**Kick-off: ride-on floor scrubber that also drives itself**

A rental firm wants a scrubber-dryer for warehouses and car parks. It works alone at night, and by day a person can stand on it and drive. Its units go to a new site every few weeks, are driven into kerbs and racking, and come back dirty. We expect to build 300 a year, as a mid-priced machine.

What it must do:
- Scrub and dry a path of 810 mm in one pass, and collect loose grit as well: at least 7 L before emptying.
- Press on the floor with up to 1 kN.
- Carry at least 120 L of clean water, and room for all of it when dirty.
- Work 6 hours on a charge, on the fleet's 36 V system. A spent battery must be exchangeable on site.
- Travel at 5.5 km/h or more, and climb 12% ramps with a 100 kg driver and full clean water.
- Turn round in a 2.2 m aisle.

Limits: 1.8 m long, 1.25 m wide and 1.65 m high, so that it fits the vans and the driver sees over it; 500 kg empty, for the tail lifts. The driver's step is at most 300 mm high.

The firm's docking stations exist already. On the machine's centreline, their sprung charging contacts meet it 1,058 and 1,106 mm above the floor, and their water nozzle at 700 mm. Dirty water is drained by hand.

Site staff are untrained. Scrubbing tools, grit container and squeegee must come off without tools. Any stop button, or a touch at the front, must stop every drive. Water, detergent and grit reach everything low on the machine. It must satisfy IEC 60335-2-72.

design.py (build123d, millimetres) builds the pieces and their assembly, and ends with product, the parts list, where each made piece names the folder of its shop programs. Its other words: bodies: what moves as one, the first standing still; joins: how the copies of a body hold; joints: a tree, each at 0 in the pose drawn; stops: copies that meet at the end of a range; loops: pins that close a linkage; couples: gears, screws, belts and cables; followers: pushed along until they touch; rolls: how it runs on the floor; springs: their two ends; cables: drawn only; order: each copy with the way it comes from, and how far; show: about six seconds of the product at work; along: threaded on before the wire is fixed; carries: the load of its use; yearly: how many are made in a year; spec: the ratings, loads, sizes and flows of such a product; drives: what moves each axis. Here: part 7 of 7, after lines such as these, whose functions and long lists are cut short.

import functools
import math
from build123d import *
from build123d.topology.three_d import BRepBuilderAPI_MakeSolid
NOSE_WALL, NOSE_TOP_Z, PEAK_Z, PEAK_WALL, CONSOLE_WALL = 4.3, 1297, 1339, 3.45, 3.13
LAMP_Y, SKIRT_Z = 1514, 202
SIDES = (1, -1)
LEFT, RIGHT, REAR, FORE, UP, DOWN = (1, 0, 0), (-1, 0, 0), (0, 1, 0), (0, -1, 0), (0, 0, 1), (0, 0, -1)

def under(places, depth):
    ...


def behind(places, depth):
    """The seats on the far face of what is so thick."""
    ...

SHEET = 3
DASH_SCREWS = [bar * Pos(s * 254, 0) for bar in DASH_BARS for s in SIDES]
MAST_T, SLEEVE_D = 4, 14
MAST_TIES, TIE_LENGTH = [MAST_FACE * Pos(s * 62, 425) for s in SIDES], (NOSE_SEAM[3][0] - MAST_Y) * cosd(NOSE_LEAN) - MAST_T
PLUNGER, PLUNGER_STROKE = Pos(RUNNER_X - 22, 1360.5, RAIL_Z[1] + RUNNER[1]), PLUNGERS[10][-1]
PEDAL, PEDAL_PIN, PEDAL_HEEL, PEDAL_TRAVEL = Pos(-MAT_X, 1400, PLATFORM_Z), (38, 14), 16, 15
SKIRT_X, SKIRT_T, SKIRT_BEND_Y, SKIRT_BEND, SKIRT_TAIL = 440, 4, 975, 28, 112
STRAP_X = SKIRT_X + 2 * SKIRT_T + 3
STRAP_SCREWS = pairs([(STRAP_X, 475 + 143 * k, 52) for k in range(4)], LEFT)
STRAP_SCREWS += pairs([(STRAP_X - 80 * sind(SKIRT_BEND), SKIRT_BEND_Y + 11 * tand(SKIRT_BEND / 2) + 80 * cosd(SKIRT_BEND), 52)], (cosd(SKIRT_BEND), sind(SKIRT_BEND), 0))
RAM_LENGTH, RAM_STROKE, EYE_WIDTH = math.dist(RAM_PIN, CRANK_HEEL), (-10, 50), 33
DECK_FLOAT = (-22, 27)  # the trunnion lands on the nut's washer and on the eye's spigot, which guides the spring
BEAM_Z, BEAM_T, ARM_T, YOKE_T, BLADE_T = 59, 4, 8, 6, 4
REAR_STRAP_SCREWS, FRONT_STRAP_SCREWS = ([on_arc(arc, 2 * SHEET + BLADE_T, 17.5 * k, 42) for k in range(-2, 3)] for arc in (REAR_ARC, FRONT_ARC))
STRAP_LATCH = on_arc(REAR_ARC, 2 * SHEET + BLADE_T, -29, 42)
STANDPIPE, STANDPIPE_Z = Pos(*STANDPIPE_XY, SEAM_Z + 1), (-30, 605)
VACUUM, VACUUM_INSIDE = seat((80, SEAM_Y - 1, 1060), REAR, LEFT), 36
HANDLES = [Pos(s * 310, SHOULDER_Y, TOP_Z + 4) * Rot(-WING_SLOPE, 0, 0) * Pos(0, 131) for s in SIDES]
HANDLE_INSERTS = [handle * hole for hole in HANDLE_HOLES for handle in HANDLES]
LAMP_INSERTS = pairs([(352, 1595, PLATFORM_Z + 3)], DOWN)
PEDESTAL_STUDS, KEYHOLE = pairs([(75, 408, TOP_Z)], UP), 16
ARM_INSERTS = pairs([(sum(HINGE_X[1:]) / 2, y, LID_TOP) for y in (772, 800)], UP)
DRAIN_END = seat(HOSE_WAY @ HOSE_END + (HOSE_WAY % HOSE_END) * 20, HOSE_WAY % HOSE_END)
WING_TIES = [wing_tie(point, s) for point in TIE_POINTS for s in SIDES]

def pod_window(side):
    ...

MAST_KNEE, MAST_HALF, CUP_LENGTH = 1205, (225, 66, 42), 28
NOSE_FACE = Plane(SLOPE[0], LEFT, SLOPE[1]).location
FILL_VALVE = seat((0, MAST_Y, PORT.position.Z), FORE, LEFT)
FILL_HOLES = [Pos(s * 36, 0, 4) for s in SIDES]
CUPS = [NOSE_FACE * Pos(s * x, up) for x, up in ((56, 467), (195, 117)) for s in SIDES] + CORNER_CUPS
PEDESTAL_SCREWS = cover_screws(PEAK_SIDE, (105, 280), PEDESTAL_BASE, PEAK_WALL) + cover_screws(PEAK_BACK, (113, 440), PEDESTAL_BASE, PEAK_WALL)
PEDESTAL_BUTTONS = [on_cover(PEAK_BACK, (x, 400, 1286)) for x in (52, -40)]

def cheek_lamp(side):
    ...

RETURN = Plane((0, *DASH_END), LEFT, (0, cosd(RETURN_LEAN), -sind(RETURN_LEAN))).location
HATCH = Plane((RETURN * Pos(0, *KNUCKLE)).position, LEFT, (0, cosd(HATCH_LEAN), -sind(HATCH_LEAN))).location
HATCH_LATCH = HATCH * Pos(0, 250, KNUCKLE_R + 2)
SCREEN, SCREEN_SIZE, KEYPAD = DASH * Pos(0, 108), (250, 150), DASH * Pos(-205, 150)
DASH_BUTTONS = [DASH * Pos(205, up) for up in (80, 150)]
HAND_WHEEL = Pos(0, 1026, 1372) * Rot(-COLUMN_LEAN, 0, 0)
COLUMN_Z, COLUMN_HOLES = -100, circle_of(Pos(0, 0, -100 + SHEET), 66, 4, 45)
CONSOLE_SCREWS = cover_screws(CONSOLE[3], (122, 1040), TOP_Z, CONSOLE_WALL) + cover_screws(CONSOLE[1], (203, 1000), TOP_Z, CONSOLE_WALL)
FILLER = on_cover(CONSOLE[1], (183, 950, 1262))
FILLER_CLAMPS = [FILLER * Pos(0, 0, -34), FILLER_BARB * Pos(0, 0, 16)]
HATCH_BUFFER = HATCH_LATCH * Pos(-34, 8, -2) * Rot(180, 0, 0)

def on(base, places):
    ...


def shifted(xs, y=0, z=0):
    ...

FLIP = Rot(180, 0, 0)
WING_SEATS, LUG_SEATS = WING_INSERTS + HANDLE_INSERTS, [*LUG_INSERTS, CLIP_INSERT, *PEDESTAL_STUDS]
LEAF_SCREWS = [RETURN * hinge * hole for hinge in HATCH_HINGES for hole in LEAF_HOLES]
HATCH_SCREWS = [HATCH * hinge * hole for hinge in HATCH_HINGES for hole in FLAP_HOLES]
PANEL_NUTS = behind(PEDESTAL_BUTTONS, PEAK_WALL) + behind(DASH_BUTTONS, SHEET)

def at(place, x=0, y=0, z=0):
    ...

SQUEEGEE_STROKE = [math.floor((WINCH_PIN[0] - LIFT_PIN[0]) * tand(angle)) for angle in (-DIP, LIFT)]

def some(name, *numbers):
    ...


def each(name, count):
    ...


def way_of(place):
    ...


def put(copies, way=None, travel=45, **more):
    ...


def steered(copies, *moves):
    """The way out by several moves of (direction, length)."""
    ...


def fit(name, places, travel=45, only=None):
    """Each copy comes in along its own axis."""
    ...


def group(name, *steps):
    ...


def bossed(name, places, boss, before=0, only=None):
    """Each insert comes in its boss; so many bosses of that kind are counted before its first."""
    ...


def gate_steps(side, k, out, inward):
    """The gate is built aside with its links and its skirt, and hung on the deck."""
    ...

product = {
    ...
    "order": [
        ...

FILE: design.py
        # Side skirts
        group("left skirt",
            put(["Left skirt bracket-1"]),
            *fit("Skirt nut", behind(STRAP_SCREWS, STRAP_X - SKIRT_X), 10, only=(1, 3, 5, 7, 9)),
            put(["Left skirt blade-1"], LEFT),
            put(["Left skirt strap-1"], LEFT),
            *fit("Skirt screw", STRAP_SCREWS, only=(1, 3, 5, 7, 9)),
        ),
        group("right skirt",
            put(["Right skirt bracket-1"]),
            *fit("Skirt nut", behind(STRAP_SCREWS, STRAP_X - SKIRT_X), 10, only=(2, 4, 6, 8, 10)),
            put(["Right skirt blade-1"], RIGHT),
            put(["Right skirt strap-1"], RIGHT),
            *fit("Skirt screw", STRAP_SCREWS, only=(2, 4, 6, 8, 10)),
        ),
        *gate_steps("left", 1, LEFT, RIGHT),
        *gate_steps("right", 2, RIGHT, LEFT),

        # Squeegee
        group("arm",
            put(["Squeegee arm-1"]),
            put(["Swing bush-1"], UP),
            put(["Castor-1", "Castor-2", "Castor wheel-1", "Castor wheel-2"], DOWN),
            put(["Castor nut-1", "Castor nut-2"], UP),
            put(["Yoke-1"], UP),
            put(["Swing pin-1", "Swing pin-2"], DOWN),
            put(["Swing nut-1", "Swing nut-2"], UP),
        ),
        put(["@arm"], DOWN, 80),
        put(["Yoke pin-1"], LEFT, 160),
        put(["Yoke nut-1"], RIGHT),
        steered(["Lift pin-1"], (LEFT, 120), (DOWN, 300)),
        steered(["Lift nut-1"], (RIGHT, 30), (UP, 45), (RIGHT, 90), (DOWN, 300)),
        # Rear wheels
        group("left wheel",
            put(["Rear wheel-1"]),
            put(["Wheel bearing outer ring-1", "Wheel bearing inner ring-1"], RIGHT),
            put(["Wheel bearing outer ring-3", "Wheel bearing inner ring-3"], LEFT),
        ),
        group("right wheel",
            put(["Rear wheel-2"]),
            put(["Wheel bearing outer ring-2", "Wheel bearing inner ring-2"], LEFT),
            put(["Wheel bearing outer ring-4", "Wheel bearing inner ring-4"], RIGHT),
        ),
        put(["@left wheel"], LEFT, 80),
        put(["@right wheel"], RIGHT, 80),
        put(["Stub washer-1"], LEFT), put(["Stub washer-2"], RIGHT),
        put(["Stub screw-1"], LEFT), put(["Stub screw-2"], RIGHT),
        put(["Wheel cover-1"], LEFT), put(["Wheel cover-2"], RIGHT),
        put(each("Cover screw", 4), LEFT), put(some("Cover screw", 5, 6, 7, 8), RIGHT),
        # Squeegee beam
        group("rear strap",
            put(["Rear blade strap-1"]),
            put(["Strap latch-1"], way_of(STRAP_LATCH)),
        ),
        group("rear wall",
            put(["Rear beam wall-1"]),
            *fit("Blade nut", behind(REAR_STRAP_SCREWS + FRONT_STRAP_SCREWS, 2 * SHEET + BLADE_T), 10, only=(1, 2, 3, 4, 5)),
        ),
        group("front wall",
            put(["Front beam wall-1"]),
            *fit("Blade nut", behind(REAR_STRAP_SCREWS + FRONT_STRAP_SCREWS, 2 * SHEET + BLADE_T), 10, only=(6, 7, 8, 9, 10)),
        ),
        group("beam",
            put(["Beam top-1"]),
            put(["Beam nut-1", "Beam nut-2"], DOWN),
            put(["@rear wall", "@front wall"], DOWN),
            put(["Suction stub-1", "Roller post-1", "Roller post-2"], UP),
            put(["Hose cuff-2"], UP),
            put(["Rear blade-1"], REAR),
            put(["Front blade-1"], FORE),
            put(["@rear strap"], REAR),
            put(["Front blade strap-1"], FORE),
            *fit("Blade screw", REAR_STRAP_SCREWS + FRONT_STRAP_SCREWS),
            put(["End roller-1", "End roller-2"], UP),
            put(["Roller washer-1", "Roller washer-2"], UP),
            put(["Roller screw-1", "Roller screw-2"], UP),
        ),
        put(["@beam"], REAR, 80),
        put(["Beam knob-1", "Beam knob-2"], UP),
        # Mast and wings
        group("pedestal",
            put(["Pedestal-1"]),
            put(["Rear stop button-1"], way_of(PEDESTAL_BUTTONS[0])),
            put(["Start button-1"], way_of(PEDESTAL_BUTTONS[1])),
            *fit("Button nut", PANEL_NUTS, only=(1, 2)),
        ),
        group("mast",
            put(["Mast-1"]),
            *fit("Tie sleeve", behind(MAST_TIES, MAST_T)),
            put(["Pedestal plate-1"], REAR),
            put(["Steep bracket-1", "Steep bracket-2", "Leaning bracket-1", "Leaning bracket-2"], UP),
            *fit("Bracket nut", behind(PEDESTAL_SCREWS, PEAK_WALL + SHEET) + behind(CONSOLE_SCREWS, CONSOLE_WALL + SHEET), 8, only=(1, 2, 3, 4)),
            put(["Front camera-1", "Warning spot-1"], FORE),
            put(each("Sensor screw", 4), REAR),
            put(["Hub-1"], REAR),
            put(["Hub screw-1", "Hub screw-2"], REAR),
            put(["Fill valve-1"], FORE),
            *fit("Fill valve screw", on(FILL_VALVE, FILL_HOLES)),
            put(["@pedestal"], UP, 150),
            *fit("Pedestal screw", PEDESTAL_SCREWS),
            put(["Lidar base-1", "Lidar head-1"], UP),
            put(each("Lidar screw", 3), DOWN),
        ),
        steered(["@mast"], (FORE, KEYHOLE), (UP, 30), (FORE, 300)),
        put(each("Mast washer", 4), FORE),
        put(each("Mast bolt", 4), FORE),
        *fit("Tie bolt", MAST_TIES),
        put(["Hose clamp-1"], DOWN, 30),
        put(["Drain hose-1"], in_place="threaded"),
        put(["Drain cap-1"], way_of(DRAIN_END)),
        group("left pod",
            put(["Left pod-1"]),
            put(["Pod insert-1"], RIGHT),
            *fit("Side camera", [pod_window(s) for s in SIDES], only=(1,)),
        ),
        group("right pod",
            put(["Right pod-1"]),
            put(["Pod insert-2"], LEFT),
            *fit("Side camera", [pod_window(s) for s in SIDES], only=(2,)),
        ),
        group("left lamp",
            put(["Left tail lamp-1"]),
            put(["Lamp module-3"], UP, 60),
        ),
        group("right lamp",
            put(["Right tail lamp-1"]),
            put(["Lamp module-4"], UP, 60),
        ),
        group("left wing",
            put(["Left wing-1"]),
            put(["Conduit-1", "Conduit-3"], LEFT, 110),
            *bossed("Wing insert", WING_SEATS, "Insert boss", only=(1, 3, 5, 7, 9, 11, 13)),
            *bossed("Lamp insert", LAMP_INSERTS, "Small insert boss", only=(1,)),
            *fit("Wing tie", WING_TIES[:4], 160, only=(1, 3)),
            *fit("Rear wing tie", WING_TIES[4:], 160, only=(1,)),
            put(["Overflow pipe-1"], DOWN, 850),
            put(["Balance barb-1", "Filler barb-1", "Elbow bush-2"], RIGHT),
            put(["Tank elbow-2"], RIGHT),
            put(["Tank neck-1"], DOWN),
            put(["Strainer-1", "Strainer cap-1"], DOWN),
            put(["@left pod"], LEFT),
            put(["Pod washer-1"], RIGHT),
            put(["Pod screw-1"], RIGHT, 120),
            *fit("Handle", HANDLES, only=(1,)),
            *fit("Handle screw", under(HANDLE_INSERTS, -18), 70, only=(1, 3)),
            put(["@left lamp"], DOWN),
            put(["Lamp sleeve-1"], DOWN, 70),
            put(["Lamp screw-1"], DOWN, 70),
        ),
        group("right wing",
            put(["Right wing-1"]),
            put(["Conduit-2", "Conduit-4"], RIGHT, 110),
            *bossed("Wing insert", WING_SEATS, "Insert boss", only=(2, 4, 6, 8, 10, 12, 14)),
            *bossed("Lamp insert", LAMP_INSERTS, "Small insert boss", only=(2,)),
            *fit("Wing tie", WING_TIES[:4], 160, only=(2, 4)),
            *fit("Rear wing tie", WING_TIES[4:], 160, only=(2,)),
            put(["Overflow pipe-2"], DOWN, 850),
            put(["Balance barb-2", "Tank boss-2", "Tank boss-3"], LEFT),
            put(["Level switch-2", "Level switch-3"], LEFT, 75),
            put(["Tank neck-2"], DOWN),
            put(["Tank cap-2"], DOWN),
            steered(["Detergent pot-1", "Cup holder-1"], (UP, 130), (RIGHT, 150)),
            put(["Tank cap-1"], UP),
            put(["@right pod"], RIGHT),
            put(["Pod washer-2"], LEFT),
            put(["Pod screw-2"], LEFT, 120),
            *fit("Handle", HANDLES, only=(2,)),
            *fit("Handle screw", under(HANDLE_INSERTS, -18), 70, only=(2, 4)),
            put(["@right lamp"], DOWN),
            put(["Lamp sleeve-2"], DOWN, 70),
            put(["Lamp screw-2"], DOWN, 70),
        ),
        put(["@left wing"], LEFT, 200),
        put(["@right wing"], RIGHT, 200),
        steered(["Wing bolt-1"], (RIGHT, 120), (FORE, 260), (DOWN, 500)),
        steered(["Wing bolt-2"], (LEFT, 120), (FORE, 260), (DOWN, 500)),
        steered(["Wing bolt-3"], (RIGHT, 110), (FORE, 60), (DOWN, 500)),
        steered(["Wing bolt-4"], (LEFT, 110), (FORE, 60), (DOWN, 500)),
        steered(["Wing bolt-5", "Wing bolt-9"], (RIGHT, 100), (REAR, 500)),
        steered(["Wing bolt-6", "Wing bolt-10"], (LEFT, 100), (REAR, 500)),
        steered(["Wing bolt-7"], (RIGHT, 50), (UP, 300)),
        steered(["Wing bolt-8"], (LEFT, 50), (UP, 300)),
        put(["Safety mat-1", "Safety mat-2"], UP),
        put(["Pedal base-1", "Pedal treadle-1"], UP),
        put(each("Pedal screw", 2), UP),
        put(["Filler clamp-2"], RIGHT),
        # Dash and covers
        group("console",
            put(["Console-1"]),
            put(["Filler neck-1", "Filler cap-1"], way_of(FILLER)),
            *fit("Filler nut", behind([FILLER], CONSOLE_WALL), 30),
            *fit("Filler clamp", behind(FILLER_CLAMPS, 0), 20, only=(1,)),
        ),
        group("dash",
            put(["Dash-1"]),
            put(["Column bracket-1", "Steep bracket-3", "Steep bracket-4", "Leaning bracket-3", "Leaning bracket-4"], UP),
            *fit("Bracket nut", behind(PEDESTAL_SCREWS, PEAK_WALL + SHEET) + behind(CONSOLE_SCREWS, CONSOLE_WALL + SHEET), 8, only=(5, 6, 7, 8)),
            *fit("Leaf nut", behind(LEAF_SCREWS, 3 + SHEET), 8),
            put(["Dash bush-1", "Dash grommet-1"], UP, 12),
            put(["Screen-1"], way_of(SCREEN)),
            put(["Keypad-1"], way_of(KEYPAD)),
            put(["Stop button-1"], way_of(DASH_BUTTONS[0])),
            put(["Key switch-1"], way_of(DASH_BUTTONS[1])),
            *fit("Button nut", PANEL_NUTS, only=(3, 4)),
            steered(["Steering sensor-1", "Steering shaft-1"], (way_of(HAND_WHEEL), -38), (Plane(HAND_WHEEL).y_dir, -120)),
            *fit("Column screw", on(HAND_WHEEL, COLUMN_HOLES)),
            steered(["@console"], (way_of(HAND_WHEEL), 50), (UP, 150)),
            *fit("Console screw", CONSOLE_SCREWS),
            put(["Hand wheel-1"], way_of(HAND_WHEEL)),
            put(["Hand wheel washer-1"], way_of(HAND_WHEEL * Pos(0, 0, -36))),
            put(["Hand wheel screw-1"], way_of(HAND_WHEEL * Pos(0, 0, -34))),
            put(["Wheel cap-1"], way_of(HAND_WHEEL)),
            put(["Hinge leaf-1", "Hinge leaf-2", "Hinge flap-1", "Hinge flap-2"], way_of(RETURN)),
            *fit("Leaf screw", LEAF_SCREWS),
        ),
        put(["@dash"], UP, 280),
        *fit("Dash screw", DASH_SCREWS),
        put(["Filler hose-1"], in_place="threaded"),
        group("hatch",
            put(["Hatch-1"]),
            put(["Hatch latch-1"], way_of(HATCH_LATCH)),
            put(["Hatch buffer-1"], way_of(HATCH_BUFFER)),
        ),
        put(["@hatch"], way_of(HATCH)),
        *fit("Hatch screw", HATCH_SCREWS),
        group("lid",
            put(["Lid-1"]),
            *bossed("Lid insert", ARM_INSERTS, "Small insert boss", len(LAMP_INSERTS + LUG_SEATS)),
            put(["Hinge arm-1", "Hinge arm-2"], UP),
            put(each("Arm screw", 4), UP, 70),
        ),
        put(["Hinge lug-1", "Hinge lug-2"], UP),
        put(each("Lug screw", 4), UP),
        put(["@lid"], UP, 80),
        put(["Hinge bolt-1"], LEFT, 100), put(["Hinge bolt-2"], RIGHT, 100),
        put(["Hinge spring-1"], RIGHT, 20), put(["Hinge spring-2"], LEFT, 20),
        put(["Hinge nut-1"], RIGHT, 20), put(["Hinge nut-2"], LEFT, 20),
        group("nose",
            put(["Nose-1"]),
            *fit("Screw cup", CUPS),
            put(["Left head lens-1", "Right head lens-1"], FORE),
            *fit("Lamp module", [cheek_lamp(s) for s in SIDES] + shifted((345, -345), 1550, SKIRT_Z + 3), only=(1, 2)),
            put(["Port insert-1", "Port insert-2"], FORE),
            put(["Port plate-1"], FORE),
            put(["Port screw-1", "Port screw-2"], FORE),
            put(["Contact block-1", "Contact strip-1", "Contact strip-2"], FORE),
            put(["Contact screw-1", "Contact screw-2"], FORE),
            put(["Contact nut-1", "Contact nut-2"], REAR),
        ),
        put(["@nose"], FORE, 250),
        *fit("Nose screw", under(CUPS, CUP_LENGTH - 3)),
        group("flap",
            put(["Flap-1"]),
            put(["Flap magnet-1", "Flap magnet-2"], way_of(NOSE_FACE * FLIP)),
        ),
        put(["@flap"], way_of(NOSE_FACE)),
        # Battery
        group("battery lid",
            put(["Battery lid-1"]),
            put(each("Lifting eye", 4), UP),
            put(["Lid tab-1"], DOWN),
            put(some("Battery nut", 7, 8, 9, 10), FORE, 10),
            put(["Lid packer-1", "Lid packer-2"], DOWN),
        ),
        group("battery",
            put(["Battery box-1"]),
            put(["Battery face-1"], REAR),
            put(["Battery back-1"], FORE),
            put(["Battery strip-1"], LEFT), put(["Battery strip-2"], RIGHT),
            put(some("Battery nut", 1, 3, 5), RIGHT, 10), put(some("Battery nut", 2, 4, 6), LEFT, 10),
            put(each("Manager stud", 4), REAR),
            put(["Battery socket-1"], FORE),
            put(["Socket screw-1", "Socket screw-2"], FORE),
            put(["Box nut-1", "Box nut-2"], REAR, 30),
            put(["Service socket-1", "Service socket-2"], RIGHT),
            put(["Socket nut-1", "Socket nut-2"], LEFT),
            steered(["Battery manager-1"], (FORE, 40), (UP, 250)),
            put(each("Manager nut", 4), FORE),
            put(["Battery handle-1"], REAR),
            put(["Grip screw-1", "Grip screw-2"], REAR),
            put(["Box nut-3", "Box nut-4"], FORE, 30),
            steered(["Side packer-1"], (RIGHT, 20), (UP, 270)),
            steered(["Side packer-2"], (LEFT, 20), (UP, 270)),
            put(["Front packer-1", "Front packer-2", "Rear packer-1", "Rear packer-2"], UP, 270),
            put(some("Cell", 1, 4, 5, 8, 9, 12), UP, 270),
            put(some("Cell", 2, 3, 6, 7, 10, 11), UP, 270),
            put([*each("Busbar", 11), "Pole lug-1", "Pole lug-2"], UP, 60),
            put(each("Pole screw", 24), UP),
            put(["@battery lid"], UP),
            put(some("Battery screw", 1, 3, 5), LEFT), put(some("Battery screw", 2, 4, 6), RIGHT),
            put(some("Battery screw", 7, 8, 9, 10), REAR),
        ),
        put(["@battery"], REAR, 420, aside={"Plunger pin-1": [0, 0, -PLUNGER_STROKE]}),
    ],
    "show": [
        {"move": {"deck lift": RAM_STROKE[1], "deck float": DECK_FLOAT[0], "squeegee lift": SQUEEGEE_STROKE[1]}, "seconds": 1},
        {"move": {"steering": 60, "hand wheel": 180}, "seconds": 1},
        {"move": {"steering": 0, "hand wheel": 0, "deck lift": 0, "deck float": 0, "squeegee lift": 0}, "light": True, "seconds": 1},
        {"move": {"steering": -60, "hand wheel": -180, "squeegee swing": 10}, "seconds": 1},
        {"move": {"steering": 0, "hand wheel": 0, "squeegee swing": 0, "pedal": PEDAL_TRAVEL}, "seconds": 0.7},
        {"move": {"traction": 360, "front roller": 1440, "rear roller": 1440, "turbine": 7200}, "seconds": 2.5, "steady": True},
    ],
    "spec": {"size": [1630, 1100, 1440], "grams": 450000, "volts": 36, "run_hours": 6, "flows": [
        {"of": "air", "bar": 0.15, "in": list(at(STANDPIPE, z=STANDPIPE_Z[0] + 5)), "out": list(at(VACUUM, z=-10)), "bore": 20},
    ]},
}
